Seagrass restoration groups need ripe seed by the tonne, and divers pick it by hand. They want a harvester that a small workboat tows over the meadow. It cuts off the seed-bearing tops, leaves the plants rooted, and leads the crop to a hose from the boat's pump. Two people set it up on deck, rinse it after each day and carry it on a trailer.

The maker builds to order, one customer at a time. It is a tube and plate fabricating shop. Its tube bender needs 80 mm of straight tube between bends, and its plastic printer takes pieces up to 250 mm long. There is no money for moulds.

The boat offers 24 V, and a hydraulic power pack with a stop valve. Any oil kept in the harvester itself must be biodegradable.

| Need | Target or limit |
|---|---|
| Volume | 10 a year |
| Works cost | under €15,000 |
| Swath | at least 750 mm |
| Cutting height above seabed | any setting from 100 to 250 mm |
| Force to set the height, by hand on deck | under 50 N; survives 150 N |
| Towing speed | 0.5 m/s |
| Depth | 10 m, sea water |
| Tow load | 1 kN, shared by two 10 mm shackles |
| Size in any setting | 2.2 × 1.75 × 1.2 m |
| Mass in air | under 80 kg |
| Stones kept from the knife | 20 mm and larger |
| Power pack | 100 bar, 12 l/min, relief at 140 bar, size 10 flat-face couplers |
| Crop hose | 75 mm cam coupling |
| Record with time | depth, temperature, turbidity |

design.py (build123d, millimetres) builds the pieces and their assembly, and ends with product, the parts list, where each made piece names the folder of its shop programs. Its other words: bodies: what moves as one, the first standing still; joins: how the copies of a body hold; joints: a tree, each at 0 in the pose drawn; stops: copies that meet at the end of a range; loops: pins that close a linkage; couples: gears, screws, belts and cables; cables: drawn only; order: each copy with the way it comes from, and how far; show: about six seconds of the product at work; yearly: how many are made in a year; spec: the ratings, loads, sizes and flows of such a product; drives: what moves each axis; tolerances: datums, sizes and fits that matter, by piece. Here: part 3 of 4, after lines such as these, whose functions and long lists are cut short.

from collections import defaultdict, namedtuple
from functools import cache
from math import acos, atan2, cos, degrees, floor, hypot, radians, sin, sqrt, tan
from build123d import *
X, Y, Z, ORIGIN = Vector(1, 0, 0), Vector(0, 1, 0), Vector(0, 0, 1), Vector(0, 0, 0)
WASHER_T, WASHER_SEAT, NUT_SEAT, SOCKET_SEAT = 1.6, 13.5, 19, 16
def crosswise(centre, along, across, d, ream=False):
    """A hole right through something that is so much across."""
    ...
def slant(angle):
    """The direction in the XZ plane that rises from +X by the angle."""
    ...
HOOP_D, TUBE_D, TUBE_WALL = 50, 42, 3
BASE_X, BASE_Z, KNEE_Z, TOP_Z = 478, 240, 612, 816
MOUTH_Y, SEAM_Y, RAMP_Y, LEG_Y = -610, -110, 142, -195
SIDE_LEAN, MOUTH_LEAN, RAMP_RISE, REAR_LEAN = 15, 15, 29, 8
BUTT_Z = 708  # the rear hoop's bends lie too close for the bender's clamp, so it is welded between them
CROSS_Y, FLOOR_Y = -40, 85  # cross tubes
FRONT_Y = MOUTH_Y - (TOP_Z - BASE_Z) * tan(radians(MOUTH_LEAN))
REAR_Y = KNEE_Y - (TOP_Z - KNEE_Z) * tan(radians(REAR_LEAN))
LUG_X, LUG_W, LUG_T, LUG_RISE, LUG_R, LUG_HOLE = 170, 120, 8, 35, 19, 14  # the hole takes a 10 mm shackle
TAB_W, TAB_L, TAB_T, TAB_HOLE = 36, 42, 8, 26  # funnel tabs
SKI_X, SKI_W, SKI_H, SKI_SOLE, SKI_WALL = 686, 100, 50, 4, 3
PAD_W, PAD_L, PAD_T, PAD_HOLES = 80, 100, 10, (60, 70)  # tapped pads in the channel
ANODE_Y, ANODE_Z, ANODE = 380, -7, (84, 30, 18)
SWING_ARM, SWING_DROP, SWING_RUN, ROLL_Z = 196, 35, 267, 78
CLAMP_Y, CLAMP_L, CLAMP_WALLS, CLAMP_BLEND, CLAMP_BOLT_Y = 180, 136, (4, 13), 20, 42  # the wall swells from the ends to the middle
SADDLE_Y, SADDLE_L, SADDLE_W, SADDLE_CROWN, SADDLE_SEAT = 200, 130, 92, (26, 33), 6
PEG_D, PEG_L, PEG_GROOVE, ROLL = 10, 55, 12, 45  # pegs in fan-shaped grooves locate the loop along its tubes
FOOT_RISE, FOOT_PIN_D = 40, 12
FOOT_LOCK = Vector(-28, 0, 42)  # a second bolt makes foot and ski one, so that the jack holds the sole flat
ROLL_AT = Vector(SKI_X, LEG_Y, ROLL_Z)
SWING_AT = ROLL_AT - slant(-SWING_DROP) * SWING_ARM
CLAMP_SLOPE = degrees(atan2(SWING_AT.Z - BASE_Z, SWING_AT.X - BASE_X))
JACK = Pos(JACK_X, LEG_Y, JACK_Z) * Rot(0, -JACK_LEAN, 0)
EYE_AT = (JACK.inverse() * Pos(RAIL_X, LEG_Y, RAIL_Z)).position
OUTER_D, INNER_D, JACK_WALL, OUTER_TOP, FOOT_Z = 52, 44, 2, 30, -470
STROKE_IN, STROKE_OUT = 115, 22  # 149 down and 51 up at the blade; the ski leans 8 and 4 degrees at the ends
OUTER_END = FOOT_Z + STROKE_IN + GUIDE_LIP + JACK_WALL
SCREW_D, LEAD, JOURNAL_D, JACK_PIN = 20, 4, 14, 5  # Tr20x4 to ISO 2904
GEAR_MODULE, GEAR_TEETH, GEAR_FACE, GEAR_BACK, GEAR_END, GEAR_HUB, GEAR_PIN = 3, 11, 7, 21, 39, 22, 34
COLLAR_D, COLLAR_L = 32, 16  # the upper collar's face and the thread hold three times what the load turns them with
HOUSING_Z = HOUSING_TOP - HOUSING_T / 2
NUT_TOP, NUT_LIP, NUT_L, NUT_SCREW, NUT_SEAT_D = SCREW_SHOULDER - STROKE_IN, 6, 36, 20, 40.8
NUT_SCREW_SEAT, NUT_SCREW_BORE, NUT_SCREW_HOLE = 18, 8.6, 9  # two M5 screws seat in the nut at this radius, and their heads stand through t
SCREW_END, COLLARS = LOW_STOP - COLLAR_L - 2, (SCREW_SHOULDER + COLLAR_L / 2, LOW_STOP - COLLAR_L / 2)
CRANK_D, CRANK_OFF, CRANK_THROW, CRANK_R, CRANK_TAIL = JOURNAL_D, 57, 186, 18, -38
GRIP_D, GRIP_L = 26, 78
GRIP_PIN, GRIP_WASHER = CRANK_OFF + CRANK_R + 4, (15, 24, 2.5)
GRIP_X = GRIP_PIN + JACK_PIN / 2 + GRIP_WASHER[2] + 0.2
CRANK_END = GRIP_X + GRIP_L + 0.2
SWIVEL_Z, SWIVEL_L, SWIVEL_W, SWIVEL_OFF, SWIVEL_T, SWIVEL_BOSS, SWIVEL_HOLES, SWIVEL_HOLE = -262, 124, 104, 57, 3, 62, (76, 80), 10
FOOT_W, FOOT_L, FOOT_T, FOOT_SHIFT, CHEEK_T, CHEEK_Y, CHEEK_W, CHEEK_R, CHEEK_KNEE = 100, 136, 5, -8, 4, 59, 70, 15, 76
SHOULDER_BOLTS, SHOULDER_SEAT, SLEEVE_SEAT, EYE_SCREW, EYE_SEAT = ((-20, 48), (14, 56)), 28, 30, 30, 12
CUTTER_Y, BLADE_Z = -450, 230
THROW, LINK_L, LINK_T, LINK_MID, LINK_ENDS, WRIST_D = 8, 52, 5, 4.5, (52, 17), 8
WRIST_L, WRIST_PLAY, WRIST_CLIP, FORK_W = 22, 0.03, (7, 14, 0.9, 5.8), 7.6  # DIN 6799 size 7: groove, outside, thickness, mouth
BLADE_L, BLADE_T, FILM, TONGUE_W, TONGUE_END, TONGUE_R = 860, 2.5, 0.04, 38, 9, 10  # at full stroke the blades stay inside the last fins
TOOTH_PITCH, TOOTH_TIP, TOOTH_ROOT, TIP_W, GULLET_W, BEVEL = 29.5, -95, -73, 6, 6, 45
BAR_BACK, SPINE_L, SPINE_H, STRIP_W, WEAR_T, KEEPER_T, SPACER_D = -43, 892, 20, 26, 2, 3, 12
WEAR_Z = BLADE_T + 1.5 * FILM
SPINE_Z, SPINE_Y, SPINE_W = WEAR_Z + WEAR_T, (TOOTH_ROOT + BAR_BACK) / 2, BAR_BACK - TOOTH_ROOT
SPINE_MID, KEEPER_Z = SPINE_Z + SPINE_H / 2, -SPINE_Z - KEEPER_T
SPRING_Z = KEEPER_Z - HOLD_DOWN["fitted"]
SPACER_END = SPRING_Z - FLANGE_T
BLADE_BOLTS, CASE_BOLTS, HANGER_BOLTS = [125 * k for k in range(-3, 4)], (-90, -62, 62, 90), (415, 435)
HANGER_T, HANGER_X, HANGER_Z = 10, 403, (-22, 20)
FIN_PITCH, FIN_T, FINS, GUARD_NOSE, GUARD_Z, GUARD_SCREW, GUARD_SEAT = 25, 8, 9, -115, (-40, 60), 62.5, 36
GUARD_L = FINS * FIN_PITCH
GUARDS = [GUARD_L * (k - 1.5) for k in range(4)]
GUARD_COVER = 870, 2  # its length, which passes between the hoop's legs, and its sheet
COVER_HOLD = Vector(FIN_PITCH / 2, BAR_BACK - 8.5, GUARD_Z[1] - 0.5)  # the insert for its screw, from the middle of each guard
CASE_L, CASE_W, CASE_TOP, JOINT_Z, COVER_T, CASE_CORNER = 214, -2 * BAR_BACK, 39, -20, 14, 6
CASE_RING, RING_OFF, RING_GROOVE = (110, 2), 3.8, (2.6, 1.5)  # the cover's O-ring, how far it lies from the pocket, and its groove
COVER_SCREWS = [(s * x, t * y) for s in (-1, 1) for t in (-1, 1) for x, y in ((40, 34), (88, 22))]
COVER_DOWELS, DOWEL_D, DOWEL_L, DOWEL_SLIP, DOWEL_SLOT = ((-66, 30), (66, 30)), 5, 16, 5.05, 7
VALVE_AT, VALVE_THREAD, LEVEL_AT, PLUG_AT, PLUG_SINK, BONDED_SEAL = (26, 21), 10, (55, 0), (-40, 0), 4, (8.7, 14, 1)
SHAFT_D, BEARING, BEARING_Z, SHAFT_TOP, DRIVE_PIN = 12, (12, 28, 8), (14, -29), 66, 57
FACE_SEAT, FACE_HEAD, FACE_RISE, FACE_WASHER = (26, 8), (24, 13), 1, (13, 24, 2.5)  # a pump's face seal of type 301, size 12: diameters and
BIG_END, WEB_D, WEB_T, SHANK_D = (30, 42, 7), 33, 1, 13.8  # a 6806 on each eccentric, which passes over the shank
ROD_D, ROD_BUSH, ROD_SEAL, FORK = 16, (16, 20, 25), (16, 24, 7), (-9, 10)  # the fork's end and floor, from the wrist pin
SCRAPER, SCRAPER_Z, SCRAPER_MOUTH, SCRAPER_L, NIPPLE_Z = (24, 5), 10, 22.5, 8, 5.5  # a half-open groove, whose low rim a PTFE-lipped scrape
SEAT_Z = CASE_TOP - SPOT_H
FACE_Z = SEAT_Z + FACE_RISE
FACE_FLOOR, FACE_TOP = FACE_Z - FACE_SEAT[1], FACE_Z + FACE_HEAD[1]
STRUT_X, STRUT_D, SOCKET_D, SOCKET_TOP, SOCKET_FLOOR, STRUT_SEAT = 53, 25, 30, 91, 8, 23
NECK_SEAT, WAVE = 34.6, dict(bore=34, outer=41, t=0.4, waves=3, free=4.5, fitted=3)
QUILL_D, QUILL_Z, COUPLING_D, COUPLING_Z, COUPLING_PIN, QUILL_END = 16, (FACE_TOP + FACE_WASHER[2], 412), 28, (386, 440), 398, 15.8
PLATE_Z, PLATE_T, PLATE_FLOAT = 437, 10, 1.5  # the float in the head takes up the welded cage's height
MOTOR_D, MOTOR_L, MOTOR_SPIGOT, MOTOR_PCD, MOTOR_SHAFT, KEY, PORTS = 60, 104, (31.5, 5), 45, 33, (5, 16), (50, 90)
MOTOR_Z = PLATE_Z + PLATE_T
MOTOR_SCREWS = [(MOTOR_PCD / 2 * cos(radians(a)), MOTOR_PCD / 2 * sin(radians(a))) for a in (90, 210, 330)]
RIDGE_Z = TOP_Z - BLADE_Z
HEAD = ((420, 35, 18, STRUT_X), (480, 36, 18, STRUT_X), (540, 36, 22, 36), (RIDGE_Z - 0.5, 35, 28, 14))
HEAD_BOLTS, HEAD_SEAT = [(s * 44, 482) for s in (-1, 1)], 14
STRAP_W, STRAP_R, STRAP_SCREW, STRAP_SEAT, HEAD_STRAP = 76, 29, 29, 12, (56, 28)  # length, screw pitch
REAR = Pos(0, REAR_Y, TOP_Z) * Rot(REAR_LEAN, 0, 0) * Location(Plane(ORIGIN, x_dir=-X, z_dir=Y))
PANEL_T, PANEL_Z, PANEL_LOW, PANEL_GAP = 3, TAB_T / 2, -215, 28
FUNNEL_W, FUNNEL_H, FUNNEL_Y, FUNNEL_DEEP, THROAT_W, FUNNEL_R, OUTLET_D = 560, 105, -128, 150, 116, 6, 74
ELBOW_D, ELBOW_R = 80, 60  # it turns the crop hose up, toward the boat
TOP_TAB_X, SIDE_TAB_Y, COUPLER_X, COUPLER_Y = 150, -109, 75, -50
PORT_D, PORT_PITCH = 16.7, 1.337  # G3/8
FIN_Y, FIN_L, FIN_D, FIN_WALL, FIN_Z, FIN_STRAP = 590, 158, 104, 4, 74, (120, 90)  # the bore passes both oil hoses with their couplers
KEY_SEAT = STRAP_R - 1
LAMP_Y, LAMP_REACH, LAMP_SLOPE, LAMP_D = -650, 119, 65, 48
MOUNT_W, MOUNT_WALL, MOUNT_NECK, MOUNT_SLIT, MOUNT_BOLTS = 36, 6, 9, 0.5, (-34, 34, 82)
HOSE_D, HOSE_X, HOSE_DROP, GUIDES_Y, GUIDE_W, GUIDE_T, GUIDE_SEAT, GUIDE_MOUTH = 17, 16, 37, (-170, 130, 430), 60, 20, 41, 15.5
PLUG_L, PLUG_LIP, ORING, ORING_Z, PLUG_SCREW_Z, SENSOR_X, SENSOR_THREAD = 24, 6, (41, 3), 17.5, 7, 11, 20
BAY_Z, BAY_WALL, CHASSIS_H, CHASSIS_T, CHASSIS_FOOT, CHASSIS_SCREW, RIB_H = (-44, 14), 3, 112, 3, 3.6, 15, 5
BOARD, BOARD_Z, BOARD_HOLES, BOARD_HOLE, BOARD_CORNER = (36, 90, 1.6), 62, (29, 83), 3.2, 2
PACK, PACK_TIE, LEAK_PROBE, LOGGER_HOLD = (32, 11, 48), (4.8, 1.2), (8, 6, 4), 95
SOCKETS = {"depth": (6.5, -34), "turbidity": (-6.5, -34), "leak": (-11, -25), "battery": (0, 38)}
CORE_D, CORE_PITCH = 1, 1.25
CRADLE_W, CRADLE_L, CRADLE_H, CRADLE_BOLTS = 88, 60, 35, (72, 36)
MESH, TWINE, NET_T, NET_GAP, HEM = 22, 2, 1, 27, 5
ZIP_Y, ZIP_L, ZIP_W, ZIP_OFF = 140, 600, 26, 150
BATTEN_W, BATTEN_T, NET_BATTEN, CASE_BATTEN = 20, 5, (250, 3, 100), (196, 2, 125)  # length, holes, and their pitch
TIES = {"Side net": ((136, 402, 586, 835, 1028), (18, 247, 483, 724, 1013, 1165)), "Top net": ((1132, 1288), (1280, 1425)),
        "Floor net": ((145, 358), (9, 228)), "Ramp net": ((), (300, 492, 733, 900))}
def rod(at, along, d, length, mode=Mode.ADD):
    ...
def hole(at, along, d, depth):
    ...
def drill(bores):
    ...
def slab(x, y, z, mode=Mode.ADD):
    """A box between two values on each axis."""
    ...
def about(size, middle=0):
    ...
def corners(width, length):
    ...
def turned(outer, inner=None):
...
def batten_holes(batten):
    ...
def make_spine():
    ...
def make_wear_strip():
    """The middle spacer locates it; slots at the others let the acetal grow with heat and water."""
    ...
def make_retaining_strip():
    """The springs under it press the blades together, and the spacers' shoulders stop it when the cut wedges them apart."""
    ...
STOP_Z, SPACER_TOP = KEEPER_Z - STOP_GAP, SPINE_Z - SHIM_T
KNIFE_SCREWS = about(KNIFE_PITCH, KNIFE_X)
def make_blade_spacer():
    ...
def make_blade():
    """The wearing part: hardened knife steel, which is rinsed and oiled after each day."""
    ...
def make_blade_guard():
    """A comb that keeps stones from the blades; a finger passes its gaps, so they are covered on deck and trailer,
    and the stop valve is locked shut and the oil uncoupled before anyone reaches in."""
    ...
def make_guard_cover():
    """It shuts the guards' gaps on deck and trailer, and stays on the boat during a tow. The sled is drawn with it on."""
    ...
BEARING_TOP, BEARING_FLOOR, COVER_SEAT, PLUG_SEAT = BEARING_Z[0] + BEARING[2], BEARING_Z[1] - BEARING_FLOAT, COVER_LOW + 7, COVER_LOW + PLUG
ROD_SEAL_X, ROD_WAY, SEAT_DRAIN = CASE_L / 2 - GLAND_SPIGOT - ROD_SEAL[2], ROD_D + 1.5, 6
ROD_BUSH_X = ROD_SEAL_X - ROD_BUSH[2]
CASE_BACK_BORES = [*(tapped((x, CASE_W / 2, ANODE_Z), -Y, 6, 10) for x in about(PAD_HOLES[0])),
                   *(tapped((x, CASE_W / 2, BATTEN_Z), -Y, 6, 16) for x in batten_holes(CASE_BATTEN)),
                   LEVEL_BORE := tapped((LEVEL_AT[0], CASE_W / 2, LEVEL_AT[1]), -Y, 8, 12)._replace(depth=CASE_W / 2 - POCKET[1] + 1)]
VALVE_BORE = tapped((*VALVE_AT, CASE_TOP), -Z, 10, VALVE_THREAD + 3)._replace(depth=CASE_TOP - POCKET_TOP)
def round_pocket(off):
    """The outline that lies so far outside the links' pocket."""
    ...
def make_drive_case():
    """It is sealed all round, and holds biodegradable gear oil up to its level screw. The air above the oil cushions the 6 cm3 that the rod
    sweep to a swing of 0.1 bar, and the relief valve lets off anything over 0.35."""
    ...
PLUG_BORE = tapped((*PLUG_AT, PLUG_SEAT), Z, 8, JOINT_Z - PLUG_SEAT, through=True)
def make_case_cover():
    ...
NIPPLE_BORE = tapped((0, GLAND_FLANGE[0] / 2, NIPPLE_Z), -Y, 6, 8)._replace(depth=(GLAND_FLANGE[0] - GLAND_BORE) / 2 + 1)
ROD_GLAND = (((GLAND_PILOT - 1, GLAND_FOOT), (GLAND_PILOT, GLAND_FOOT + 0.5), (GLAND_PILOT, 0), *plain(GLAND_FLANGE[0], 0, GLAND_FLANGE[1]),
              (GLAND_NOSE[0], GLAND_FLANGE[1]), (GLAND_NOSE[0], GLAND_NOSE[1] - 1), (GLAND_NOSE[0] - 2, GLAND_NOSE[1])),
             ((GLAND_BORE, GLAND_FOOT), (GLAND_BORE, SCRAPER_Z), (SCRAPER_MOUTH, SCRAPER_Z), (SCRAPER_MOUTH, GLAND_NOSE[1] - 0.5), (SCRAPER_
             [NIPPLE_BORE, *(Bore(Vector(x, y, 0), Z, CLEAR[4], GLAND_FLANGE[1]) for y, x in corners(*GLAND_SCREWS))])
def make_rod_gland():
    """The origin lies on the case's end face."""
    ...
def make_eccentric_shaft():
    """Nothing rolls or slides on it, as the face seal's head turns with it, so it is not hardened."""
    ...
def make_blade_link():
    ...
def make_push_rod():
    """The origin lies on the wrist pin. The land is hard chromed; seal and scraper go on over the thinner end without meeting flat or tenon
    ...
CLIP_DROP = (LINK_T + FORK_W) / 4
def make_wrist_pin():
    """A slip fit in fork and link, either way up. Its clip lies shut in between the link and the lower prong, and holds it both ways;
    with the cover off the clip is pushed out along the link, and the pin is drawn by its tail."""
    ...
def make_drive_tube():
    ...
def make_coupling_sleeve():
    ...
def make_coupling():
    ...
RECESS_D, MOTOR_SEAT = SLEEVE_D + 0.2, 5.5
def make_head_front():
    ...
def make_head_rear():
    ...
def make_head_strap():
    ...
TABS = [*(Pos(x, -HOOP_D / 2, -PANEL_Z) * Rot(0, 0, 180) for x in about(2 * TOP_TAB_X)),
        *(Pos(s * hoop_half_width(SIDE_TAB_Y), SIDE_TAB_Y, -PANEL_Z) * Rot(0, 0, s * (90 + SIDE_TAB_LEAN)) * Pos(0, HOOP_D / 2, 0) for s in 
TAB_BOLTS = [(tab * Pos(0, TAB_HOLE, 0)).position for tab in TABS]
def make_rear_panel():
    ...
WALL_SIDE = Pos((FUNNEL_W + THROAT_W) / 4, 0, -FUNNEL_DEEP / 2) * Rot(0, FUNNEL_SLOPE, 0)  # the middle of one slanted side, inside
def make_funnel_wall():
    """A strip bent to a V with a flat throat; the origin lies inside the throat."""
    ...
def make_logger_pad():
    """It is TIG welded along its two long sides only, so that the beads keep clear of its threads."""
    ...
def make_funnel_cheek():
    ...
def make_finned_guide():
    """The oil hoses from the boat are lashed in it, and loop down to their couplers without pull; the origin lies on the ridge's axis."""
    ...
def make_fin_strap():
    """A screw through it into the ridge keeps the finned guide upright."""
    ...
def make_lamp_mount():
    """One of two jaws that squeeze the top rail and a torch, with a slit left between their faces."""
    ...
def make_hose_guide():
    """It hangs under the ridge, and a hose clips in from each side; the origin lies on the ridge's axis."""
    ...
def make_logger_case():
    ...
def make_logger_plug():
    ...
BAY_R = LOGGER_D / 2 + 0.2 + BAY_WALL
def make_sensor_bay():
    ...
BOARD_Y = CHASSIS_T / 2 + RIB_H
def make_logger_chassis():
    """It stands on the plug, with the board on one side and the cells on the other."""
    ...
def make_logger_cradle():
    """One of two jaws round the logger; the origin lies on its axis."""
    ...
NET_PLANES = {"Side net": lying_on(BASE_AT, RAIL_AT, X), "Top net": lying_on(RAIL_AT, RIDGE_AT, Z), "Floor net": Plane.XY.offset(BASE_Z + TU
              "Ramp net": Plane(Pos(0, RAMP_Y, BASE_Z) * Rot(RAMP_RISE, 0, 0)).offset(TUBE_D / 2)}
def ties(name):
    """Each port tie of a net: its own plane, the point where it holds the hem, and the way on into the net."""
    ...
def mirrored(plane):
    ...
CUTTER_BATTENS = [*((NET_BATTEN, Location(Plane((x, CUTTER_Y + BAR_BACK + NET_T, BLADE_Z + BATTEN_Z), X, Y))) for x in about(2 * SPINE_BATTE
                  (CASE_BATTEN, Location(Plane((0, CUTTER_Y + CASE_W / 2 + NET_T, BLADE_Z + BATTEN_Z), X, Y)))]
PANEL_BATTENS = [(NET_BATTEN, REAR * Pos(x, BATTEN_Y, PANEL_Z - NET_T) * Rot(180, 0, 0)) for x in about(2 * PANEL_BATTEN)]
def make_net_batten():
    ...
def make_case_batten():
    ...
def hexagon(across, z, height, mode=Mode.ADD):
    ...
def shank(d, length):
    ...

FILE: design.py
def nut(m, across, height, collar=0):
    with BuildPart() as piece:
        hexagon(across, 0, height)
        if collar:
            rod(Z * height, Z, across * 0.92, collar)
        hole(ORIGIN, Z, m, height + collar)
    return piece.part


def ring(bore, d, height, z=0):
    return lathe_piece(((d, z), (d, z + height)), ((bore, z), (bore, z + height)))


def dowel(d, length):
    return lathe_piece(plain(d, 0, length, d / 10))


def spring_pin(d, length):
    return lathe_piece(plain(d, 0, length, d / 10), ((d / 2, 0), (d / 2, length)))


def e_clip(groove, outside, thickness, mouth):
    with BuildPart() as piece:
        add(ring(groove, outside, thickness))
        slab((0, outside), about(mouth), (0, thickness), Mode.SUBTRACT)
    return piece.part


def make_o_ring():
    with BuildPart() as piece:
        Torus(sum(ORING) / 2, ORING[1] / 2)
    return piece.part


def make_cover_ring():
    """It is drawn round, and the case squeezes it by a quarter."""
    with BuildPart() as piece:
        path = round_pocket(RING_OFF).outer_wire()
        with BuildSketch(Plane(path @ 0, z_dir=path % 0)):
            Circle(CASE_RING[1] / 2)
        sweep(path=path)
    return piece.part


def lip_seal(bore, d, height):
    """Its two lips are drawn free, an eighth of its section into the rod."""
    clear, lip = bore + 1.5, bore - (d - bore) / 8
    return lathe_piece(((d, 0), (d, height)), ((clear, 0), (lip, 1), (clear, 2), (clear, height - 2), (lip, height - 1), (clear, height)))


def make_rod_scraper():
    """Its heel snaps into the gland's groove, and its lip points out to the sea."""
    (d, heel), neck, clear, lip = SCRAPER, SCRAPER_MOUTH - 0.5, ROD_D + 0.6, ROD_D - 1
    return lathe_piece(((d, 0), (d, heel), (neck, heel), (neck, SCRAPER_L - 1), (lip + 2, SCRAPER_L)), ((clear, 0), (clear, heel), (lip, SCRAPER_L)))


def make_face_seal_seat():
    """A lapped ring in a rubber cup; the origin lies on its face, which stands above the sand in the column's well."""
    return ring(SHAFT_D + 2, *FACE_SEAT, -FACE_SEAT[1])


def make_face_seal_head():
    """A lapped ring on a rubber bellows that grips the shaft. Its own spring and the sea's pressure both close the faces."""
    (d, length), nose, grip = FACE_HEAD, SHAFT_D + 3, SHAFT_D - 0.5
    return lathe_piece(((nose + 5, 0), (nose + 5, 2), (d, 2), (d, length)), ((nose, 0), (nose, length / 2), (grip, length / 2), (grip, length)))


def make_relief_valve():
    with BuildPart() as piece:
        revolve(turned((*shank(10, VALVE_THREAD), (14, 0), (14, 11), (12, 12))), Axis.Z)
        hexagon(16, 0, 6)
    return piece.part


def make_wave_washer():
    """Its crests are drawn a little into the column's foot."""
    rise, steps = (WAVE["fitted"] + 0.2 - WAVE["t"]) / 2, 8 * WAVE["waves"]
    rims = [Edge.make_spline([(X * (d / 2)).rotate(Axis.Z, 360 * k / steps) + Z * (rise * (1 + cos(radians(45 * k)))) for k in range(steps)], periodic=True)
            for d in (WAVE["bore"], WAVE["outer"])]
    with BuildPart() as piece:
        add(Solid.extrude(Face.make_surface_from_curves(*rims), Z * WAVE["t"]))
    return piece.part


NIPPLE_THREAD = 5.5


def make_grease_nipple():
    with BuildPart() as piece:
        revolve(turned(((6, -NIPPLE_THREAD), (6, 3), (4.5, 4), (4.5, 6), (6.5, 7), (6.5, 8), (4, 10))), Axis.Z)
        hexagon(7, 0, 3)
    return piece.part


def make_mitre_gear():
    """The origin is the apex of the pitch cone, and the hub lies toward +Z."""
    m, r = GEAR_MODULE, GEAR_MODULE * GEAR_TEETH / 2
    toe, virtual = 1 - GEAR_FACE / (r * sqrt(2)), r * sqrt(2)

    def heel(rise):
        return r + rise / sqrt(2), r - rise / sqrt(2)

    def flank(rise):
        involute = lambda radius: tan(a := acos(min(virtual * cos(radians(20)) / radius, 1))) - a
        half = ((radians(180) * m / 2 - 0.3) / 2 / virtual + involute(virtual) - involute(virtual + rise)) * sqrt(2)
        return Vector(heel(rise)[0] * cos(half), heel(rise)[0] * sin(half), heel(rise)[1])

    root = heel(-1.2 * m)
    side = [flank(k * m) for k in (-1.4, -0.6, 0, 0.5, 1)]
    side = [Vector(2 * r - p.Z, p.Y, p.Z) for p in side]
    section = [*side, *(Vector(p.X, -p.Y, p.Z) for p in side[::-1])]
    tooth = Solid.make_loft([Wire.make_polygon([p * k for p in section]) for k in (toe + 0.01, 0.99)], ruled=True)
    with BuildPart() as piece:
        revolve(turned(((2 * root[0] * toe, root[1] * toe), (2 * root[0], root[1]), (2 * root[0], GEAR_BACK), (GEAR_HUB, GEAR_BACK), (GEAR_HUB, GEAR_END)),
                       ((JOURNAL_D, root[1] * toe), (JOURNAL_D, GEAR_END))), Axis.Z)
        with PolarLocations(0, GEAR_TEETH):
            add(tooth)
        drill([crosswise(Z * GEAR_PIN, Y, 2 * GEAR_HUB, JACK_PIN)])
    return piece.part


MOTOR_TAP, PORT_FACE, ROTOR = 13, MOTOR_D / 2 - 3, (28, 20, 40)  # the rotor's diameter, and its ends


def make_motor():
    with BuildPart() as piece:
        revolve(turned(((MOTOR_SPIGOT[0], -MOTOR_SPIGOT[1]), (MOTOR_SPIGOT[0], 0), (MOTOR_D, 0), (MOTOR_D, MOTOR_L - 3), (MOTOR_D - 6, MOTOR_L))), Axis.Z)
        hole(Z * ROTOR[1], -Z, QUILL_D + 0.1, ROTOR[1] + MOTOR_SHAFT)
        hole(Z * (ROTOR[1] - 0.05), Z, ROTOR[0] + 0.1, ROTOR[2] - ROTOR[1] + 0.1)
        for x, y in MOTOR_SCREWS:
            hole((x, y, 0), Z, 6, MOTOR_TAP)
        for z in PORTS:
            hole((0, PORT_FACE, z), Y, 26, 5)
            hole((0, PORT_FACE, z), -Y, PORT_D, 13)
    return piece.part


KEY_Z, KEY_DEEP = -MOTOR_SHAFT + 4 + KEY[1] / 2, 3


def key_shape(width):
    with BuildSketch(Plane.YZ) as shape:
        SlotOverall(KEY[1], width, rotation=90)
    return shape.sketch.face()


def make_motor_shaft():
    with BuildPart() as piece:
        revolve(turned(plain(QUILL_D, -MOTOR_SHAFT, ROTOR[2])), Axis.Z)
        rod(Z * ROTOR[1], Z, ROTOR[0], ROTOR[2] - ROTOR[1])
        extrude(Pos(QUILL_D / 2 - KEY_DEEP, 0, KEY_Z) * key_shape(KEY[0] - 0.03), KEY[0], dir=X, mode=Mode.SUBTRACT)
    return piece.part


def make_key():
    with BuildPart() as piece:
        extrude(key_shape(KEY[0]), KEY[0], dir=X)
    return piece.part


PORT_THREAD, ADAPTOR_NOSE, UNION_THREAD, HOSE_END_L, COUPLER_TAIL = 11, 20, 9, 42, 28  # G3/8 with a 60 degree cone, to ISO 8434-6


def make_port_adaptor():
    with BuildPart() as piece:
        rod(Z * -PORT_THREAD, Z, PORT_D, PORT_THREAD + ADAPTOR_NOSE)
        hexagon(22, 0, 8)
        hole(Z * -PORT_THREAD, Z, 8, PORT_THREAD + ADAPTOR_NOSE)
    return piece.part


def make_hose_end():
    """A swaged ferrule with a swivel nut; the origin lies on the cone's seat."""
    with BuildPart() as piece:
        hexagon(22, -UNION_THREAD, 16)
        rod(ORIGIN, Z, 13, HOSE_END_L)
        rod(Z * 12, Z, 20, HOSE_END_L - 12)
        hole(ORIGIN, -Z, PORT_D, UNION_THREAD)
        hole(ORIGIN, Z, 8, HOSE_END_L)
    return piece.part


def make_hose_coupler():
    with BuildPart() as piece:
        rod(ORIGIN, -Z, PORT_D, COUPLER_TAIL)
        hexagon(24, 0, 12)
        rod(ORIGIN, Z, 22, 30)
        rod(ORIGIN, Z, 19.7, 48)
        hole(Z * -COUPLER_TAIL, Z, 8, COUPLER_TAIL + 20)
    return piece.part


def make_elbow():
    """It begins along Z, and ends along Y."""
    with BuildPart() as piece:
        with BuildSketch():
            Circle(ELBOW_D / 2)
            Circle(OUTLET_D / 2, mode=Mode.SUBTRACT)
        revolve(axis=Axis(Y * ELBOW_R, -X), revolution_arc=90)
    return piece.part


def make_cam_coupling():
    """The male half of a 3 inch cam and groove coupling, to A-A-59326."""
    return lathe_piece(((88, 0), (88, 20), (91.5, 24), (91.5, 42), (82, 47), (82, 53), (91.5, 58), (91.5, 68), (88, 71)), ((OUTLET_D, 0), (OUTLET_D, 71)))


TORCH_NOSE = 125


def make_torch():
    """The origin lies in the waist where the mount holds it; it shines along +Z."""
    waist = [(d, s * (MOUNT_W / 2 + 0.1)) for d, s in ((52, -1), (LAMP_D, -1), (LAMP_D, 1), (52, 1))]
    return lathe_piece(((30, -146), (36, -142), (36, -122), (50, -120), (50, -112), (56, -110), (56, -102), (52, -100), *waist, (58, 32), (58, 60), (55, 62),
                        (55, 96), (60, 98), (60, TORCH_NOSE - 2), (57, TORCH_NOSE)), ((0, -146), (0, TORCH_NOSE - 5), (50, TORCH_NOSE - 5), (50, TORCH_NOSE - 1), (47, TORCH_NOSE - 1), (47, TORCH_NOSE)))


def make_torch_lens():
    return lathe_piece(((49.9, TORCH_NOSE - 5), (49.9, TORCH_NOSE - 1.3)))


ANODE_SEAT = 10


def make_anode():
    with BuildPart() as piece:
        extrude(panel(*ANODE[:2], 8), ANODE[2])
        for x in about(PAD_HOLES[0]):
            bolt_way((x, 0, ANODE_SEAT), Z)
    return piece.part


def probe(length):
    with BuildPart() as piece:
        rod(ORIGIN, -Z, 10, SENSOR_THREAD)
        hexagon(16, 0, 7)
        rod(ORIGIN, Z, 14, length)
    return piece.part


def block(size):
    with BuildPart() as piece:
        Box(*size)
    return piece.part


# ======================================================================================== putting it together
places, bodies, joins, cables = defaultdict(list), defaultdict(list, cage=[]), [], []
HERE, OVER, UPRIGHT = Location(), Rot(0, 180, 0), Rot(-90, 0, 0)  # UPRIGHT lays a piece's Z along +Y
HALVES = (("upper", HERE), ("lower", OVER))


def facing(point, way, x_dir=None):
    return Location(Plane(Vector(point), x_dir=x_dir, z_dir=way))


def listed(vector):
    return [round(v, 4) for v in vector]


class Bench:
    """A stage of the assembly: it places copies in its frame, and notes each one's body, joins and way in."""

    def __init__(self, body, frame=HERE):
        self.body, self.frame, self.steps = body, frame, []

    def point(self, point):
        return listed((self.frame * Pos(Vector(point))).position)

    def way(self, way):
        return listed(Vector(self.point(way)) - self.frame.position)

    def place(self, piece, at=HERE, body=None):
        places[piece].append(self.frame * at)
        bodies[body or self.body].append(name := f"{piece}-{len(places[piece])}")
        return name

    def put(self, piece, at=HERE, way=None, travel=120, body=None, **held):
        """Without a way it comes along its own Z; held names a join and the copies that it is made to."""
        name = self.place(piece, at, body)
        self.steps.append({"put": [name], "from": self.way(way or Plane(at).z_dir), "travel": travel} if self.steps else {"put": [name]})
        joins.extend([name, other, how] for how, others in held.items() for other in others)
        return name

    def tie_on(self, piece, at, **held):
        name = self.put(piece, at, **held)
        self.steps[-1] = {"put": [name], "in_place": "tied"}
        return name

    def take(self, name, other, way=None, travel=200, path=()):
        route = {"path": [self.way(move) for move in path]} if path else {"from": self.way(way), "travel": travel}
        self.steps += [{"group": name, "steps": other.steps}, {"put": [f"@{name}"], **route}]

    def screw(self, seat, length, m=6, lock=", nylon patch", **more):
        self.put(f"Washer M{m}", seat, travel=length + 50, **more)
        return self.put(f"Screw M{m}x{length}{lock}", seat * Pos(0, 0, WASHER_T), travel=length + 30, **more)

    def sealed_screw(self, seat, screw):
        self.put("Bonded seal", seat, travel=60)
        self.put(screw, seat * Pos(0, 0, BONDED_SEAL[2]), travel=80)

    def nut(self, seat, m=6, travel=30):
        self.put(f"Washer M{m}", seat, travel=travel)
        self.put(f"Lock nut M{m}", seat * Pos(0, 0, WASHER_T), travel=travel)

    def bolt(self, seat, grip, length, m=6, sleeve=None, travel=30):
        if sleeve:
            self.put(sleeve, seat * Pos(0, 0, -grip))
        self.screw(seat, length, m, lock="")
        self.nut(seat * Pos(0, 0, -grip) * OVER, m, travel)

    def pin(self, d, length, centre, along, through, kind="Spring pin", **more):
        return self.put(f"{kind} {d}x{length}", facing(Vector(centre) - along * (length / 2), along), travel=length + 40, press=through, **more)

def build_cage(line):
    front = line.put("Front hoop", Pos(HOOP_AT))
    ridge = line.put("Ridge", facing(RIDGE_AT + Y * FRONT_Y, Y, -X), weld=[front])
    rails, aft = [], Bench("cage")
    for s, hand, rail in ((1, Vector, "Top rail A"), (-1, flipped, "Top rail B")):
        rails.append(line.put(rail, facing(hand(RAIL_AT), Y, hand(Plane(RAIL_FRAME).x_dir)), weld=[front]))
        line.put("Side strut", facing(hand(BASE_AT) + Y * LEG_Y, hand(RAIL_AT - BASE_AT), Y * -s), Y, 1100, weld=[front, rails[-1]])
        line.put("Cross tube", facing(hand(RAIL_AT) + Y * CROSS_Y, hand(RIDGE_AT - RAIL_AT), Y * -s), Y, 900, weld=[ridge, rails[-1]])
        line.put("Cutter hanger", facing(hand(BASE_AT) + Y * (CUTTER_Y + BAR_BACK + HANGER_T * (s > 0)), Y * -s, X * s), X * -s, weld=[front])
    rear = aft.put("Rear hoop", Pos(HOOP_AT), weld=[ridge, *rails])
    rising = [aft.put(piece, Pos(HOOP_AT), -Z, weld=[front, rear]) for piece in ("Rising rail A", "Rising rail B")]
    aft.put("Floor tube", facing(flipped(BASE_AT) + Y * FLOOR_Y, X, Y), -Y, 300, weld=rising)
    for tab in TABS:
        aft.put("Funnel tab", REAR * tab, Plane(REAR * tab).y_dir, 60, weld=[rear])
    line.take("rear frame", aft, Y)
    for on, y, lean in ((front, FRONT_Y, MOUTH_LEAN), (rear, REAR_Y, REAR_LEAN)):
        for x in about(2 * LUG_X):
            line.put("Tow lug", Pos(x, y, TOP_Z) * Rot(90 + lean, 0, 0) * Pos(0, HOOP_D / 2, -LUG_T / 2), Z, weld=[on])
    return front, rear, rising


def fit_bearing(bench, kind, at, way, shaft, housing):
    """Its inner ring is pressed on the eccentric shaft, by a sleeve that bears on that ring alone."""
    outer, inner = bench.place(f"{kind} outer ring", at, housing), bench.place(f"{kind} inner ring", at, "eccentric")
    bench.steps.append({"put": [outer, inner], "from": bench.way(way), "travel": 60})
    joins.append([inner, shaft, "press"])
    return outer


def fit_anode(bench, at):
    bench.put("Anode", at)
    for x in about(PAD_HOLES[0]):
        bench.screw(at * Pos(x, 0, ANODE_SEAT), 20)


def build_bar(frame):
    """Spine, blades and hold-downs are stacked on the bench, upside down, and come off the sled as one."""
    bar = Bench("cage", frame)
    bar.put("Spine", Pos(0, SPINE_Y, SPINE_MID))
    bar.put("Wear strip", Pos(0, SPINE_Y, WEAR_Z), -Z)
    for x in BLADE_BOLTS:
        bar.put("Laminated shim", Pos(x, SPINE_Y, SPACER_TOP), -Z)
    for name, half in HALVES:
        bar.put("Blade", half * Pos(THROW, 0, FILM / 2), -Z, body=f"{name} blade")
    bar.put("Wear strip", Pos(0, SPINE_Y, -SPINE_Z), -Z)
    bar.put("Retaining strip", Pos(0, SPINE_Y, KEEPER_Z), -Z)
    for x in BLADE_BOLTS:
        bar.put("Hold-down spring", Pos(x, SPINE_Y, SPRING_Z), -Z)
        bar.put("Blade spacer", Pos(x, SPINE_Y, 0), -Z)
        bar.put("Blade bolt, thread lock", facing((x, SPINE_Y, SPACER_END), -Z))
    return bar


def build_crankshaft(frame):
    crank = Bench("eccentric", frame)
    shaft = crank.put("Eccentric shaft")
    for name, half in HALVES:
        link = Bench(f"{name} link", frame * half * Pos(THROW, 0, 0))
        eye = link.put("Blade link", Pos(0, 0, LINK_MID - LINK_T / 2))
        joins.append([fit_bearing(link, "Big end", Pos(0, 0, WEB_T), -Z, shaft, link.body), eye, "press"])
        crank.take(f"{name} link", link, Plane(half).z_dir)
    upper, _ = (fit_bearing(crank, "Bearing", Pos(0, 0, z), Z * z / abs(z), shaft, "cage") for z in BEARING_Z)
    return crank, shaft, upper


def fit_gland(bench, name, at):
    gland = Bench("cage", bench.frame * at)
    gland.put("Rod gland")
    gland.put("Rod scraper", Pos(0, 0, SCRAPER_Z))
    gland.put("Grease nipple", facing(NIPPLE_BORE.at, Y, X))
    bench.take(f"{name} gland", gland, Plane(at).z_dir)
    for bore in ROD_GLAND[2][1:]:
        bench.put("Gland screw, thread lock", at * Pos(bore.at + Z * bore.depth))


def build_cutter(line):
    frame = Pos(0, CUTTER_Y, BLADE_Z)
    unit = Bench("cage", frame)
    case = unit.put("Drive case")
    for x in about(2 * STRUT_X):
        unit.put("Strut socket", Pos(x, 0, 0))
        unit.put("Column strut", Pos(x, 0, 0))
        unit.sealed_screw(facing((x, 0, STRUT_SEAT), -Z), "Screw M8x35, nylon patch")
    for x, y in COVER_DOWELS:
        unit.pin(DOWEL_D, DOWEL_L, (x, y, JOINT_Z), -Z, [case], "Dowel")
    for _, half in HALVES:
        unit.put("Rod bush", half * facing((ROD_BUSH_X, 0, LINK_MID), X), press=[case])
    crank, shaft, upper = build_crankshaft(frame)
    unit.take("crankshaft", crank, -Z)
    joins.append([upper, case, "glue"])  # a retaining compound of the kind that a press parts again locates the upper bearing; the lower one floats
    for name, half in HALVES:
        groove, out = (half * Pos(THROW + LINK_L, 0, LINK_MID)).position - Z * CLIP_DROP, Plane(half).x_dir
        unit.put("Push rod", half * facing((THROW + LINK_L, 0, LINK_MID), X, Z), body=f"{name} blade")
        unit.put("Wrist pin", Pos(groove), -Z, body=f"{name} blade")
        clip = unit.put("Wrist clip", facing(groove - Z * (WRIST_CLIP[2] / 2), Z, out), body=f"{name} blade")
        unit.steps[-1] = {"put": [clip], "path": [unit.way(out * (FORK[0] - WRIST_CLIP[1] / 2 - 1)), unit.way(Z * -60)]}
        unit.put("Rod seal", half * facing((ROD_SEAL_X, 0, LINK_MID), X), press=[case])
        fit_gland(unit, name, half * facing((CASE_L / 2, 0, LINK_MID), X, -Z))
    seat, face = unit.place("Face seal seat", Pos(0, 0, FACE_Z)), unit.place("Face seal head", Pos(0, 0, FACE_Z), "eccentric")
    unit.steps.append({"put": [seat, face], "from": unit.way(Z), "travel": 80})  # the room under it is packed with grease, for runs in air
    joins.extend([[seat, case, "press"], [face, shaft, "press"]])
    unit.put("Washer M12", Pos(0, 0, FACE_TOP), body="eccentric")  # the drive tube's end holds it, and the seal's head, down
    lid = Bench("cage", frame)
    lid.put("Case cover")
    lid.put("Cover ring", Pos(0, 0, JOINT_Z - RING_GROOVE[1] + CASE_RING[1] / 2))
    lid.sealed_screw(facing(PLUG_BORE.at, -Z), "Screw M8x10")
    unit.take("cover", lid, -Z)
    for x, y in COVER_SCREWS:
        unit.put("Screw M6x20, nylon patch", facing((x, y, COVER_SEAT), -Z))
    unit.sealed_screw(facing(LEVEL_BORE.at, Y), "Screw M8x10")
    unit.put("Relief valve", Pos(VALVE_BORE.at))
    # The anodising is masked at every seat and thread, so that motor, plate, struts and case are all bonded to this anode.
    fit_anode(unit, facing((0, CASE_W / 2, ANODE_Z), Y, X))

    column, shroud = Bench("cage", frame), Bench("cage", frame)
    neck = shroud.put("Column neck")
    shroud.put("Coupling sleeve", press=[neck])
    shroud.put("Column tube", way=-Z, press=[neck])
    coupling = column.put("Coupling", body="eccentric")
    quill = column.put("Drive tube", way=-Z, body="eccentric")
    column.pin(5, COUPLING_D, Z * COUPLING_PIN, Y, [coupling, quill], body="eccentric")
    column.take("shroud", shroud, -Z, 450)
    unit.put("Wave washer", Pos(0, 0, SEAT_Z))
    unit.take("column", column, Z, 500)
    unit.pin(5, QUILL_D, Z * DRIVE_PIN, Y, [quill, shaft], body="eccentric")
    for x in about(2 * STRUT_X):
        unit.put("Strut socket", Pos(x, 0, PLATE_Z + SEAT_Z) * OVER, Z)
    power = Bench("cage", frame * Pos(0, 0, MOTOR_Z))
    power.steps.append({"put": [power.place("Motor"), rotor := power.place("Motor shaft", body="eccentric")]})
    power.put("Motor key", Pos(QUILL_D / 2 - KEY_DEEP, 0, KEY_Z), X, body="eccentric", press=[rotor])
    power.put("Motor plate", Pos(0, 0, -PLATE_T), -Z)
    for x, y in MOTOR_SCREWS:
        power.put("Motor screw, thread lock", facing((x, y, MOTOR_SEAT - PLATE_T), -Z))
    for z in PORTS:
        power.put("Port adaptor", facing((0, PORT_FACE, z), Y, X))
    unit.take("motor", power, Z)
    for x in about(2 * STRUT_X):
        unit.put("Screw M8x35, nylon patch", Pos(x, 0, MOTOR_Z))
    unit.take("bar", build_bar(frame), -Y)
    for x in CASE_BOLTS:
        unit.put("Spine bolt, thread lock", facing((x, TOOTH_ROOT, SPINE_MID), -Y))
    for name, half in HALVES:
        for x in KNIFE_SCREWS:
            unit.put("Knife screw, thread lock", half * facing((THROW + x, 0, FILM / 2), -Z), body=f"{name} blade")
    line.take("cutter", unit, -Y, 600)

    mouth = Bench("cage", frame)
    mouth.steps = line.steps
    for x in (*HANGER_BOLTS, *(-x for x in HANGER_BOLTS)):
        mouth.put("Button screw M6x50", facing((x, TOOTH_ROOT, SPINE_MID), -Y))
        mouth.nut(facing((x, BAR_BACK + HANGER_T, SPINE_MID), Y))
    for k, x in enumerate(sorted(GUARDS, key=abs, reverse=True), 1):
        comb = Bench("cage", frame * Pos(x, 0, 0))
        guard = comb.put("Blade guard")
        comb.put("Insert M6", Pos(COVER_HOLD), press=[guard])  # melted in
        # The outer guards slide along the spine into the hoop's corners
        mouth.take(f"guard {k}", comb, -Y, 400, [X * (-x / 3), Y * -400] if abs(x) > GUARD_L else ())
        for dx in about(2 * GUARD_SCREW):
            mouth.screw(Pos(x + dx, SPINE_Y, GUARD_SEAT), 25)
    mouth.put("Guard cover", way=-Y, travel=400)
    for x in GUARDS:
        mouth.screw(Pos(x + COVER_HOLD.X, COVER_HOLD.Y, GUARD_Z[1] + GUARD_COVER[1]), 20)
    for piece, s in (("Head front", -1), ("Head rear", 1)):
        half = Bench("cage", frame)
        shell = half.put(piece)
        for x in about(2 * STRAP_SCREW):
            half.put("Insert M6", Pos(x, s * HEAD_STRAP[1] / 2, HEAD[-1][0]), press=[shell])  # melted in
        mouth.take(piece.lower(), half, path=[Y * (s * 110), Z * -60, X * 150])
    for x, z in HEAD_BOLTS:
        mouth.bolt(facing((x, -HEAD_SEAT, z), -Y), 2 * HEAD_SEAT, 40)
    mouth.put("Head strap", Pos(0, 0, RIDGE_Z))
    for x, y in corners(2 * STRAP_SCREW, HEAD_STRAP[1]):
        mouth.screw(Pos(x, y, RIDGE_Z + STRAP_SEAT), 25)
    for z in PORTS:
        mouth.put("Hose end", facing((0, PORT_FACE + ADAPTOR_NOSE, MOTOR_Z + z), Y, X), travel=40)


def build_ski(side, centre, turn):
    """Its frame lies on the floor, under the middle of the ski; the saddles stand about the leg."""
    ski = Bench(f"{side} foot", Pos(centre, 0, 0))
    sole = ski.put("Ski sole")
    for y in (LEG_Y - SADDLE_Y, LEG_Y, LEG_Y + SADDLE_Y, ANODE_Y):
        ski.put("Ski pad", Pos(0, y, SKI_SOLE), weld=[sole])
    walls = [ski.put("Ski wall", Location(Plane.YZ.offset(x)), X * x, weld=[sole]) for x in (SOLE_W / 2, -SKI_W / 2)]
    for end in (SKI_END, Rot(0, 0, 180) * SKI_END):
        ski.put("Ski nose", end, Plane(end).y_dir, weld=[sole, *walls])
    fit_anode(ski, Pos(0, ANODE_Y + PAD_HOLES[1] / 2, SKI_SOLE + PAD_T))
    for y in about(2 * SADDLE_Y):
        ski.put("Saddle base", Pos(0, LEG_Y + y * turn, ROLL_Z))
    return ski


def build_jack(side, frame):
    body, foot, screw, crank = (f"{side} {name}" for name in ("jack", "foot", "screw", "crank"))
    jack, ram, spindle = Bench(body, frame), Bench(foot, frame), Bench(screw, frame)
    tube = jack.put("Outer tube")
    swivel, back = Bench(body, frame), facing((-SWIVEL_OFF, 0, SWIVEL_Z), X, Y)
    bracket = swivel.put("Swivel plate", back, weld=[tube])
    swivel.put("Swivel ring", back * Pos(0, 0, SWIVEL_T), weld=[bracket])
    jack.take(f"{side} swivel", swivel, -X)

    sole = ram.put("Foot plate", Pos(0, 0, FOOT_Z - FOOT_T))
    for y in (0, -CHEEK_Y, CHEEK_Y):
        ram.put("Foot cheek" if y else "Foot tongue", facing((0, y + CHEEK_T / 2, FOOT_Z - FOOT_T), -Y, X), -Z, weld=[sole])
    ram.put("Inner tube", weld=[sole])
    ram.put("Tube guide", Pos(0, 0, OUTER_END), travel=300, body=body, press=[tube])
    lead = spindle.put("Lead screw")
    jack_nut = spindle.put("Jack nut", Pos(0, 0, NUT_TOP), -Z, body=foot)
    collars = [spindle.put("Stop collar", Pos(0, 0, z), way, 250) for z, way in zip(COLLARS, (Z, -Z))]
    for collar, z in zip(collars, COLLARS):
        spindle.pin(JACK_PIN, COLLAR_D, Z * z, Y, [collar, lead])
    spindle.put("Thrust housing", Pos(0, 0, HOUSING_Z), body=body)
    driven = spindle.put("Mitre gear", Rot(180, 0, 0), Z)
    spindle.pin(JACK_PIN, 20, Z * -GEAR_PIN, Y, [driven, lead])
    ram.take(f"{side} spindle", spindle, Z)
    for s in (-1, 1):
        ram.put("Nut screw, thread lock", facing((0, s * NUT_SCREW_SEAT, NUT_TOP - NUT_SCREW), Y * s))

    driver = jack.put("Mitre gear", facing(ORIGIN, X, Z), body=crank)
    jack.steps[-1] = {"put": [driver], "path": [jack.way(X * (GEAR_BACK - GEAR_END - 1)), jack.way(Z * 100)]}
    jack.put("Gear bush", facing(ORIGIN, X))
    jack.take(f"{side} ram", ram, -Z, 450)
    jack.put("Crank bush", facing(ORIGIN, -X))
    handle = jack.put("Crank", way=X, body=crank)
    for (at, way), through in zip(CRANK_PINS, ([driver, handle], [handle], [handle])):
        jack.pin(JACK_PIN, 20, at, way, through, body=crank)
    jack.put("Grip washer", facing((GRIP_PIN + JACK_PIN / 2, 0, -CRANK_THROW), X), body=crank)
    jack.put("Crank grip", facing((GRIP_X, 0, -CRANK_THROW), X), body=f"{side} grip")
    end = facing((CRANK_END, 0, -CRANK_THROW), X)
    jack.put("Large washer", end, body=crank)
    jack.put("End screw, thread lock", end * Pos(0, 0, WASHER_T), body=crank)
    for piece, s in (("Shoulder A", 1), ("Shoulder B", -1)):
        half = Bench(body, frame)
        shell = half.put(piece)
        for x in about(2 * EYE_SCREW):
            half.put("Insert M6", EYE * Pos(x, s * EYE_Y, 0), press=[shell])  # melted in
        jack.take(f"{side} {piece.lower()}", half, Y * s)
        jack.screw(facing((0, s * SLEEVE_SEAT, HOUSING_Z), Y * s), 20)
    for x, z in SHOULDER_BOLTS:
        jack.bolt(facing((x, -SHOULDER_SEAT, z), -Y), 2 * SHOULDER_SEAT, 70)
    return jack, dict(driver=driver, driven=driven, lead=lead, nut=jack_nut, collars=collars)


def build_leg(line, side, turn):
    """One side's swing loop, ski and jack. The starboard set is the port set turned half round."""
    frame = Pos(0, LEG_Y, 0) * Rot(0, 0, 90 - 90 * turn) * Pos(0, -LEG_Y, 0)
    leg = Bench("cage", frame)
    leg.steps = line.steps
    clamps = [Pos(BASE_X, LEG_Y + y, BASE_Z) * Rot(0, -CLAMP_SLOPE, 0) for y in about(2 * CLAMP_Y)]
    for clamp in clamps:
        leg.put("Swing clamp", clamp * Rot(180, 0, 0))
    loop = Bench(f"{side} loop", frame * Pos(SWING_AT) * Rot(0, SWING_DROP, 0))
    bows = [loop.put("Swing bow B")]
    bows.append(loop.put("Swing bow A", way=Y, weld=bows[:]))
    for bow, s in zip(bows, (-1, 1)):
        loop.pin(PEG_D, PEG_L, Y * (s * CLAMP_Y), STOP_PEG, [bow], "Dowel")
        loop.pin(PEG_D, PEG_L, Vector(SWING_ARM, s * SADDLE_Y, 0) + ROLL_PEG * ((PEG_L - TUBE_D) / 2 + 0.5), ROLL_PEG, [bow], "Dowel")
    leg.take(f"{side} loop", loop, slant(CLAMP_SLOPE + 90), 300)
    for clamp in clamps:
        leg.put("Swing clamp", clamp)
        for seat in CLAMP_BOLTS:
            leg.bolt(clamp * Pos(seat), 2 * seat.Z, 45 if seat.X else 75, 8, "Short sleeve" if seat.X else "Long sleeve")

    low = Bench(f"{side} foot", frame * Pos(ROLL_AT))
    low.steps = line.steps
    line.take(f"{side} ski", build_ski(side, turn * SKI_X, turn), -Z, 400)
    for piece, y in (("Saddle cap", -SADDLE_Y), ("Foot block", 0), ("Saddle cap", SADDLE_Y)):
        low.put(piece, Pos(0, y, 0))
        for dx, dy in corners(*PAD_HOLES):
            low.put("Saddle sleeve", Pos(dx, y + dy, SADDLE_FLOOR))
            low.screw(Pos(dx, y + dy, SADDLE_SEAT), 80)

    jack, parts = build_jack(side, frame * JACK)
    leg.take(f"{side} jack", jack, path=[Plane(JACK * EYE).z_dir * -6.5, X * 500])
    jack.steps = line.steps
    for y in about(2 * EYE_Y):
        jack.put("Shoulder cap", EYE * Pos(0, y, 0))
        for x in about(2 * EYE_SCREW):
            jack.screw(EYE * Pos(x, y, EYE_SEAT), 25)
    low.put("Foot pin", facing(Z * FOOT_RISE, Y), travel=160)
    for s in (-1, 1):
        low.put("E-clip", facing((0, s * (CLIP_Y + 0.05), FOOT_RISE), Y * s, -X), X, 40)
    low.bolt(facing(FOOT_LOCK + Y * (RAIL_SLEEVE.z1 / 2), Y), RAIL_SLEEVE.z1, 75, 8, "Long sleeve", 50)

    along, turns = leg.way(Y), [-360 * STROKE_IN / LEAD, 360 * STROKE_OUT / LEAD]
    hinge = lambda name, on, at, axis, **more: {"name": f"{side} {name}", "type": "hinge", "on": on, "moves": f"{side} {name}", "at": at, "axis": axis, **more}
    return {"joints": [hinge("loop", "cage", leg.point(SWING_AT), along),
                       hinge("jack", "cage", jack.point(EYE_AT), along),
                       {"name": f"{side} foot", "type": "slide", "on": jack.body, "moves": f"{side} foot", "at": jack.point(Z * OUTER_END), "axis": jack.way(-Z)},
                       hinge("crank", jack.body, jack.point(ORIGIN), jack.way(X), range=turns),
                       hinge("screw", jack.body, jack.point(Z * HOUSING_Z), jack.way(Z)),
                       hinge("grip", f"{side} crank", jack.point((CRANK_END - GRIP_L / 2, 0, -CRANK_THROW)), jack.way(X))],
            "loops": [{"between": [f"{side} foot", loop.body], "at": low.point(Y * SADDLE_Y), "axis": along}],
            "couples": [{"follows": f"{side} screw", "drive": f"{side} crank", "ratio": 1, "between": [parts["driven"], parts["driver"]]},
                        {"follows": f"{side} foot", "drive": f"{side} screw", "ratio": LEAD / 360, "between": [parts["nut"], parts["lead"]]}],
            "stops": [{"joint": f"{side} crank", "at": at, "between": [parts["nut"], collar]} for at, collar in zip(turns, parts["collars"])]}


def build_logger(frame):
    logger = Bench("cage", frame)
    plug = logger.put("Logger plug")
    logger.put("O-ring", Pos(0, 0, ORING_Z))
    for piece, x in zip(("Depth and temperature sensor", "Turbidity sensor"), about(2 * SENSOR_X)):
        logger.put(piece, facing((x, 0, -PLUG_LIP), -Z, Y))
    chassis = logger.put("Logger chassis", Pos(0, 0, PLUG_L))
    for y in about(2 * CHASSIS_SCREW):
        logger.put("Tapping screw 2.9", Pos(0, y, PLUG_L + CHASSIS_FOOT))
    pack_at, leak_at = Vector(0, -(CHASSIS_T + PACK[1]) / 2, PLUG_L + BOARD_Z), Vector(SENSOR_X, -10, PLUG_L + CHASSIS_FOOT + LEAK_PROBE[2] / 2)
    pack = logger.put("Battery pack", Pos(pack_at), -Y)
    logger.tie_on("Battery tie", Pos(pack_at + Y * (CHASSIS_T / 2)), tie=[chassis, pack])
    logger.put("Leak probe", Pos(leak_at), -Y, glue=[chassis])
    board = facing((0, BOARD_Y, PLUG_L + BOARD_Z), Y, -X)
    logger.put("Logger board", board)
    for x, y in corners(*BOARD_HOLES):
        logger.put("Tapping screw 2.9", board * Pos(x, y, BOARD[2]))
    logger.put("Logger case", travel=200)
    logger.put("Sensor bay", way=-Z)
    for s in (-1, 1):
        logger.put("Button screw M4x16", facing((0, s * BAY_R, PLUG_SCREW_Z), Y * s))

    def lead(cores, *points, side=X):
        for k, colour in enumerate(("red", *("white", "green")[:cores - 2], "black")):
            shift = side * (CORE_PITCH * (k - (cores - 1) / 2))
            cables.append({"d": CORE_D, "finish": f"{colour} plastic", "through": [["cage", logger.point(Vector(p) + shift), logger.way(Vector(w).normalized())] for p, w in points]})
    socket = lambda name: (board * Pos(*SOCKETS[name], BOARD[2])).position
    over = BOARD_Y + BOARD[2] + 8
    for name, x, cores in (("depth", -SENSOR_X, 4), ("turbidity", SENSOR_X, 3)):
        lead(cores, ((x, 0, SENSOR_THREAD - PLUG_LIP), Z), ((x, 2, PLUG_L + 3), (0, 1, 1)), ((x * 0.8, over, PLUG_L + 14), Z), (socket(name), -Y))
    lead(2, (leak_at + Z * (LEAK_PROBE[2] / 2), Z), ((14, -10, PLUG_L + 24), Z), ((21.3, 0, PLUG_L + 32), Y), ((12, over, PLUG_L + 38), (-1, 0, 0.5)), (socket("leak"), -Y), side=Z)
    lead(2, (pack_at + (PACK[0] / 4, 0, PACK[2] / 2), Z), ((0, -7, PLUG_L + CHASSIS_H - 8), Z), ((0, 2, PLUG_L + CHASSIS_H + 2), Y), ((0, over + 2, PLUG_L + CHASSIS_H - 6), -Z), (socket("battery"), -Y), side=-X)
    return logger


def build_funnel(line):
    funnel = Bench("cage", REAR * Pos(0, 0, PANEL_Z))
    back, throat = funnel.put("Rear panel"), Pos(0, FUNNEL_Y, PANEL_T + FUNNEL_DEEP)
    wall = funnel.put("Funnel wall", throat, weld=[back])
    for y in (FUNNEL_H / 2 + PANEL_T, -FUNNEL_H / 2):
        funnel.put("Funnel cheek", facing((0, FUNNEL_Y + y, PANEL_T), -Y, X), Y * y, weld=[back, wall])
    elbow = funnel.put("Elbow", throat * Pos(0, 0, PANEL_T), weld=[wall])
    funnel.put("Cam coupling", throat * facing((0, ELBOW_R, PANEL_T + ELBOW_R), Y), weld=[elbow])
    pad = throat * WALL_SIDE * Pos(0, 0, PANEL_T)
    funnel.put("Logger pad", pad, weld=[wall])
    for x in about(2 * COUPLER_X):
        funnel.put("Hose coupler", Pos(x, COUPLER_Y, PANEL_T))
        funnel.put("Bulkhead nut", facing((x, COUPLER_Y, 0), -Z, X))
        funnel.put("Hose end", facing((x, COUPLER_Y, PANEL_T - COUPLER_TAIL), -Z, X), travel=40)
    cradle = pad * Pos(0, 0, PAD_T + CRADLE_H)
    funnel.put("Logger cradle", cradle * OVER, Plane(cradle).z_dir)
    funnel.take("logger", build_logger(funnel.frame * cradle * UPRIGHT * Pos(0, 0, -LOGGER_HOLD)), Plane(cradle).z_dir)
    funnel.put("Logger cradle", cradle)
    for x, y in corners(*CRADLE_BOLTS):
        funnel.screw(cradle * Pos(x, y, CRADLE_H), 80)
    line.take("funnel", funnel, Plane(REAR).z_dir)
    funnel.steps = line.steps
    for at in TAB_BOLTS:
        funnel.bolt(Pos(at.X, at.Y, PANEL_T), PANEL_T + TAB_T, 25)
    for s, port in zip((-1, 1), PORTS):
        start, level = Vector(0, CUTTER_Y + PORT_FACE + ADAPTOR_NOSE + HOSE_END_L, BLADE_Z + MOTOR_Z + port), TOP_Z - HOSE_DROP
        route = [start, *(Vector(s * HOSE_X, y + dy, level) for y in GUIDES_Y for dy in about(GUIDE_T))]
        cables.append({"d": HOSE_D, "finish": "black rubber", "through": [*(["cage", listed(p), listed(Y)] for p in route),
                       ["cage", funnel.point((-s * COUPLER_X, COUPLER_Y, PANEL_T - COUPLER_TAIL - HOSE_END_L)), funnel.way(Z)]]})


def fit_top(line):
    fin = Bench("cage", Pos(0, FIN_Y, TOP_Z))
    guide, screws = fin.put("Finned guide"), [(x, FIN_L / 2 + y) for x, y in corners(2 * STRAP_SCREW, FIN_STRAP[1])]
    for x, y in screws:
        fin.put("Insert M6", facing((x, y, 0.5), -Z), press=[guide])  # melted in
    line.take("finned guide", fin, Z)
    fin.steps = line.steps
    fin.put("Fin strap", Pos(0, FIN_L / 2, 0) * OVER)
    for x, y in screws:
        fin.screw(facing((x, y, -STRAP_SEAT), -Z), 25)
    fin.put("Tapping screw 4.8", facing((0, FIN_L / 2, -KEY_SEAT), -Z))
    for y in GUIDES_Y:
        line.put("Hose guide", facing((0, y, TOP_Z), -Y, X), -Z)
        line.put("Tapping screw 4.8", facing((0, y, TOP_Z - GUIDE_SEAT), -Z))
    for hand in (Vector, flipped):
        out = hand(slant(LAMP_SLOPE))
        mount = facing(hand(RAIL_AT) + Y * LAMP_Y, out.cross(Y), out)
        line.put("Lamp mount", mount * Rot(180, 0, 0))
        at = mount * Pos(LAMP_REACH, 0, 0) * Rot(90, 0, 0)
        line.put("Torch", at, Plane(mount).z_dir)
        line.steps[-1]["put"].append(line.place("Torch lens", at))
        line.put("Lamp mount", mount)
        for x in MOUNT_BOLTS:
            line.bolt(mount * Pos(x, 0, MOUNT_NECK), 2 * MOUNT_NECK, 30)


def tie_net(line, front, rear, rising):
    for name, plane in NET_PLANES.items():
        pair = name in ("Side net", "Top net")
        net = line.tie_on(name, Location(plane))
        other = line.tie_on(name, Location(mirrored(plane.offset(NET_T)))) if pair else net
        for k, (at, _, _) in enumerate(ties(name)):
            for held, place, rail in zip((net, other), (at, mirrored(at)), rising):
                tube = front if k < len(TIES[name][0]) else rail if at.origin.Z < BUTT_Z else rear
                line.tie_on("Cable tie", Location(place), tie=[tube, held])
    for batten, at in CUTTER_BATTENS:
        name = line.put("Net batten" if batten == NET_BATTEN else "Case batten", at)
        if batten == NET_BATTEN:  # it comes up from below, beside the blade's tongue
            line.steps[-1] = {"put": [name], "path": [listed(Y * 20), listed(X * at.position.X / 5), listed(Z * -120)]}
        for x in batten_holes(batten):
            line.put("Batten screw, thread lock", at * Pos(x, 0, BATTEN_T), travel=30)
    for batten, at in PANEL_BATTENS:
        line.put("Net batten", at, travel=8)
        for x in batten_holes(batten):
            line.bolt(at * Pos(x, 0, -NET_T - PANEL_T) * OVER, PANEL_T + NET_T + BATTEN_T, 25, travel=16)
    top = NET_PLANES["Top net"].offset(NET_T)
    # Zips and seams are sewn on the bench, before the net is tied on
    for k, zip_at in enumerate((Location(top) * Pos(ZIP_Y, ZIP_OFF, 0), Location(mirrored(top)) * Pos(ZIP_Y, ZIP_OFF, 0) * Rot(180, 0, 0)), 1):
        line.put("Zip", zip_at, sew=[f"Top net-{k}"])
        joins.append([f"Side net-{k}", f"Top net-{k}", "sew"])
    joins.extend([["Top net-1", "Top net-2", "sew"], ["Floor net-1", "Ramp net-1", "sew"]])


def copies(piece, shape):
    return [at * shape for at in places[piece]]


line = Bench("cage")
hoops = build_cage(line)
build_cutter(line)
legs = [build_leg(line, "port", 1), build_leg(line, "starboard", -1)]
build_funnel(line)
fit_top(line)
tie_net(line, *hoops)

if __name__ == "__main__":
    assembly = Compound(children=[
        *copies("Front hoop", make_front_hoop()),  # Front hoop
        *copies("Rear hoop", make_rear_hoop()),  # Rear hoop
        *copies("Rising rail A", make_rising_rail_a()),  # Rising rail A
        *copies("Rising rail B", make_rising_rail_b()),  # Rising rail B
        *copies("Swing bow A", make_swing_bow_a()),  # Swing bow A
        *copies("Swing bow B", make_swing_bow_b()),  # Swing bow B
        *copies("Ridge", make_ridge()),  # Ridge
        *copies("Top rail A", make_top_rail_a()),  # Top rail A
        *copies("Top rail B", make_top_rail_b()),  # Top rail B
        *copies("Side strut", make_side_strut()),  # Side strut
        *copies("Cross tube", make_cross_tube()),  # Cross tube
        *copies("Floor tube", make_floor_tube()),  # Floor tube
        *copies("Tow lug", make_tow_lug()),  # Tow lug
        *copies("Funnel tab", make_funnel_tab()),  # Funnel tab
        *copies("Cutter hanger", make_cutter_hanger()),  # Cutter hanger
        *copies("Guard cover", make_guard_cover()),  # Guard cover
        *copies("Ski sole", make_ski_sole()),  # Ski sole
        *copies("Ski wall", make_ski_wall()),  # Ski wall
        *copies("Ski nose", make_ski_nose()),  # Ski nose
        *copies("Ski pad", make_ski_pad()),  # Ski pad
        *copies("Rear panel", make_rear_panel()),  # Rear panel
        *copies("Funnel wall", make_funnel_wall()),  # Funnel wall
        *copies("Funnel cheek", make_funnel_cheek()),  # Funnel cheek
        *copies("Logger pad", make_logger_pad()),  # Logger pad

        *copies("Swing clamp", make_swing_clamp()),  # Swing clamp
        *copies("Foot block", make_foot_block()),  # Foot block
        *copies("Blade guard", make_blade_guard()),  # Blade guard
        *copies("Head front", make_head_front()),  # Head front
        *copies("Head rear", make_head_rear()),  # Head rear
        *copies("Head strap", make_head_strap()),  # Head strap
        *copies("Lamp mount", make_lamp_mount()),  # Lamp mount
        *copies("Hose guide", make_hose_guide()),  # Hose guide
        *copies("Logger cradle", make_logger_cradle()),  # Logger cradle
        *copies("Sensor bay", make_sensor_bay()),  # Sensor bay
        *copies("Logger chassis", make_logger_chassis()),  # Logger chassis
        *copies("Fin strap", make_fin_strap()),  # Fin strap
        *copies("Saddle base", make_saddle_base()),  # Saddle base
        *copies("Saddle cap", make_saddle_cap()),  # Saddle cap
        *copies("Finned guide", make_finned_guide()),  # Finned guide
        *copies("Shoulder A", make_shoulder_a()),  # Shoulder A
        *copies("Shoulder B", make_shoulder_b()),  # Shoulder B
        *copies("Shoulder cap", make_shoulder_cap()),  # Shoulder cap
        *copies("Crank grip", make_crank_grip()),  # Crank grip
        *copies("Wear strip", make_wear_strip()),  # Wear strip
        *copies("Coupling sleeve", make_coupling_sleeve()),  # Coupling sleeve
        *copies("Logger plug", make_logger_plug()),  # Logger plug
        *copies("Logger case", make_logger_case()),  # Logger case
        *copies("Foot pin", make_foot_pin()),  # Foot pin
        *copies("Outer tube", make_outer_tube()),  # Outer tube
        *copies("Inner tube", make_inner_tube()),  # Inner tube
        *copies("Swivel plate", make_swivel_plate()),  # Swivel plate
        *copies("Swivel ring", make_swivel_ring()),  # Swivel ring
        *copies("Foot plate", make_foot_plate()),  # Foot plate
        *copies("Foot cheek", make_foot_cheek()),  # Foot cheek
        *copies("Foot tongue", make_foot_tongue()),  # Foot tongue
        *copies("Long sleeve", make_long_sleeve()),  # Long sleeve
        *copies("Short sleeve", make_short_sleeve()),  # Short sleeve
        *copies("Saddle sleeve", make_saddle_sleeve()),  # Saddle sleeve
        *copies("Lead screw", make_lead_screw()),  # Lead screw
        *copies("Stop collar", make_stop_collar()),  # Stop collar
        *copies("Crank", make_crank()),  # Crank
        *copies("Retaining strip", make_retaining_strip()),  # Retaining strip
        *copies("Drive tube", make_drive_tube()),  # Drive tube
        *copies("Coupling", make_coupling()),  # Coupling
        *copies("Blade", make_blade()),  # Blade
        *copies("Push rod", make_push_rod()),  # Push rod
        *copies("Wrist pin", make_wrist_pin()),  # Wrist pin
        *copies("Rod gland", make_rod_gland()),  # Rod gland
        *copies("Eccentric shaft", make_eccentric_shaft()),  # Eccentric shaft
        *copies("Tube guide", make_tube_guide()),  # Tube guide
        *copies("Jack nut", make_jack_nut()),  # Jack nut
        *copies("Thrust housing", make_thrust_housing()),  # Thrust housing
        *copies("Crank bush", make_crank_bush()),  # Crank bush
        *copies("Gear bush", make_gear_bush()),  # Gear bush
        *copies("Blade link", make_blade_link()),  # Blade link
        *copies("Blade spacer", make_blade_spacer()),  # Blade spacer
        *copies("Spine", make_spine()),  # Spine
        *copies("Net batten", make_net_batten()),  # Net batten
        *copies("Case batten", make_case_batten()),  # Case batten
        *copies("Drive case", make_drive_case()),  # Drive case
        *copies("Case cover", make_case_cover()),  # Case cover
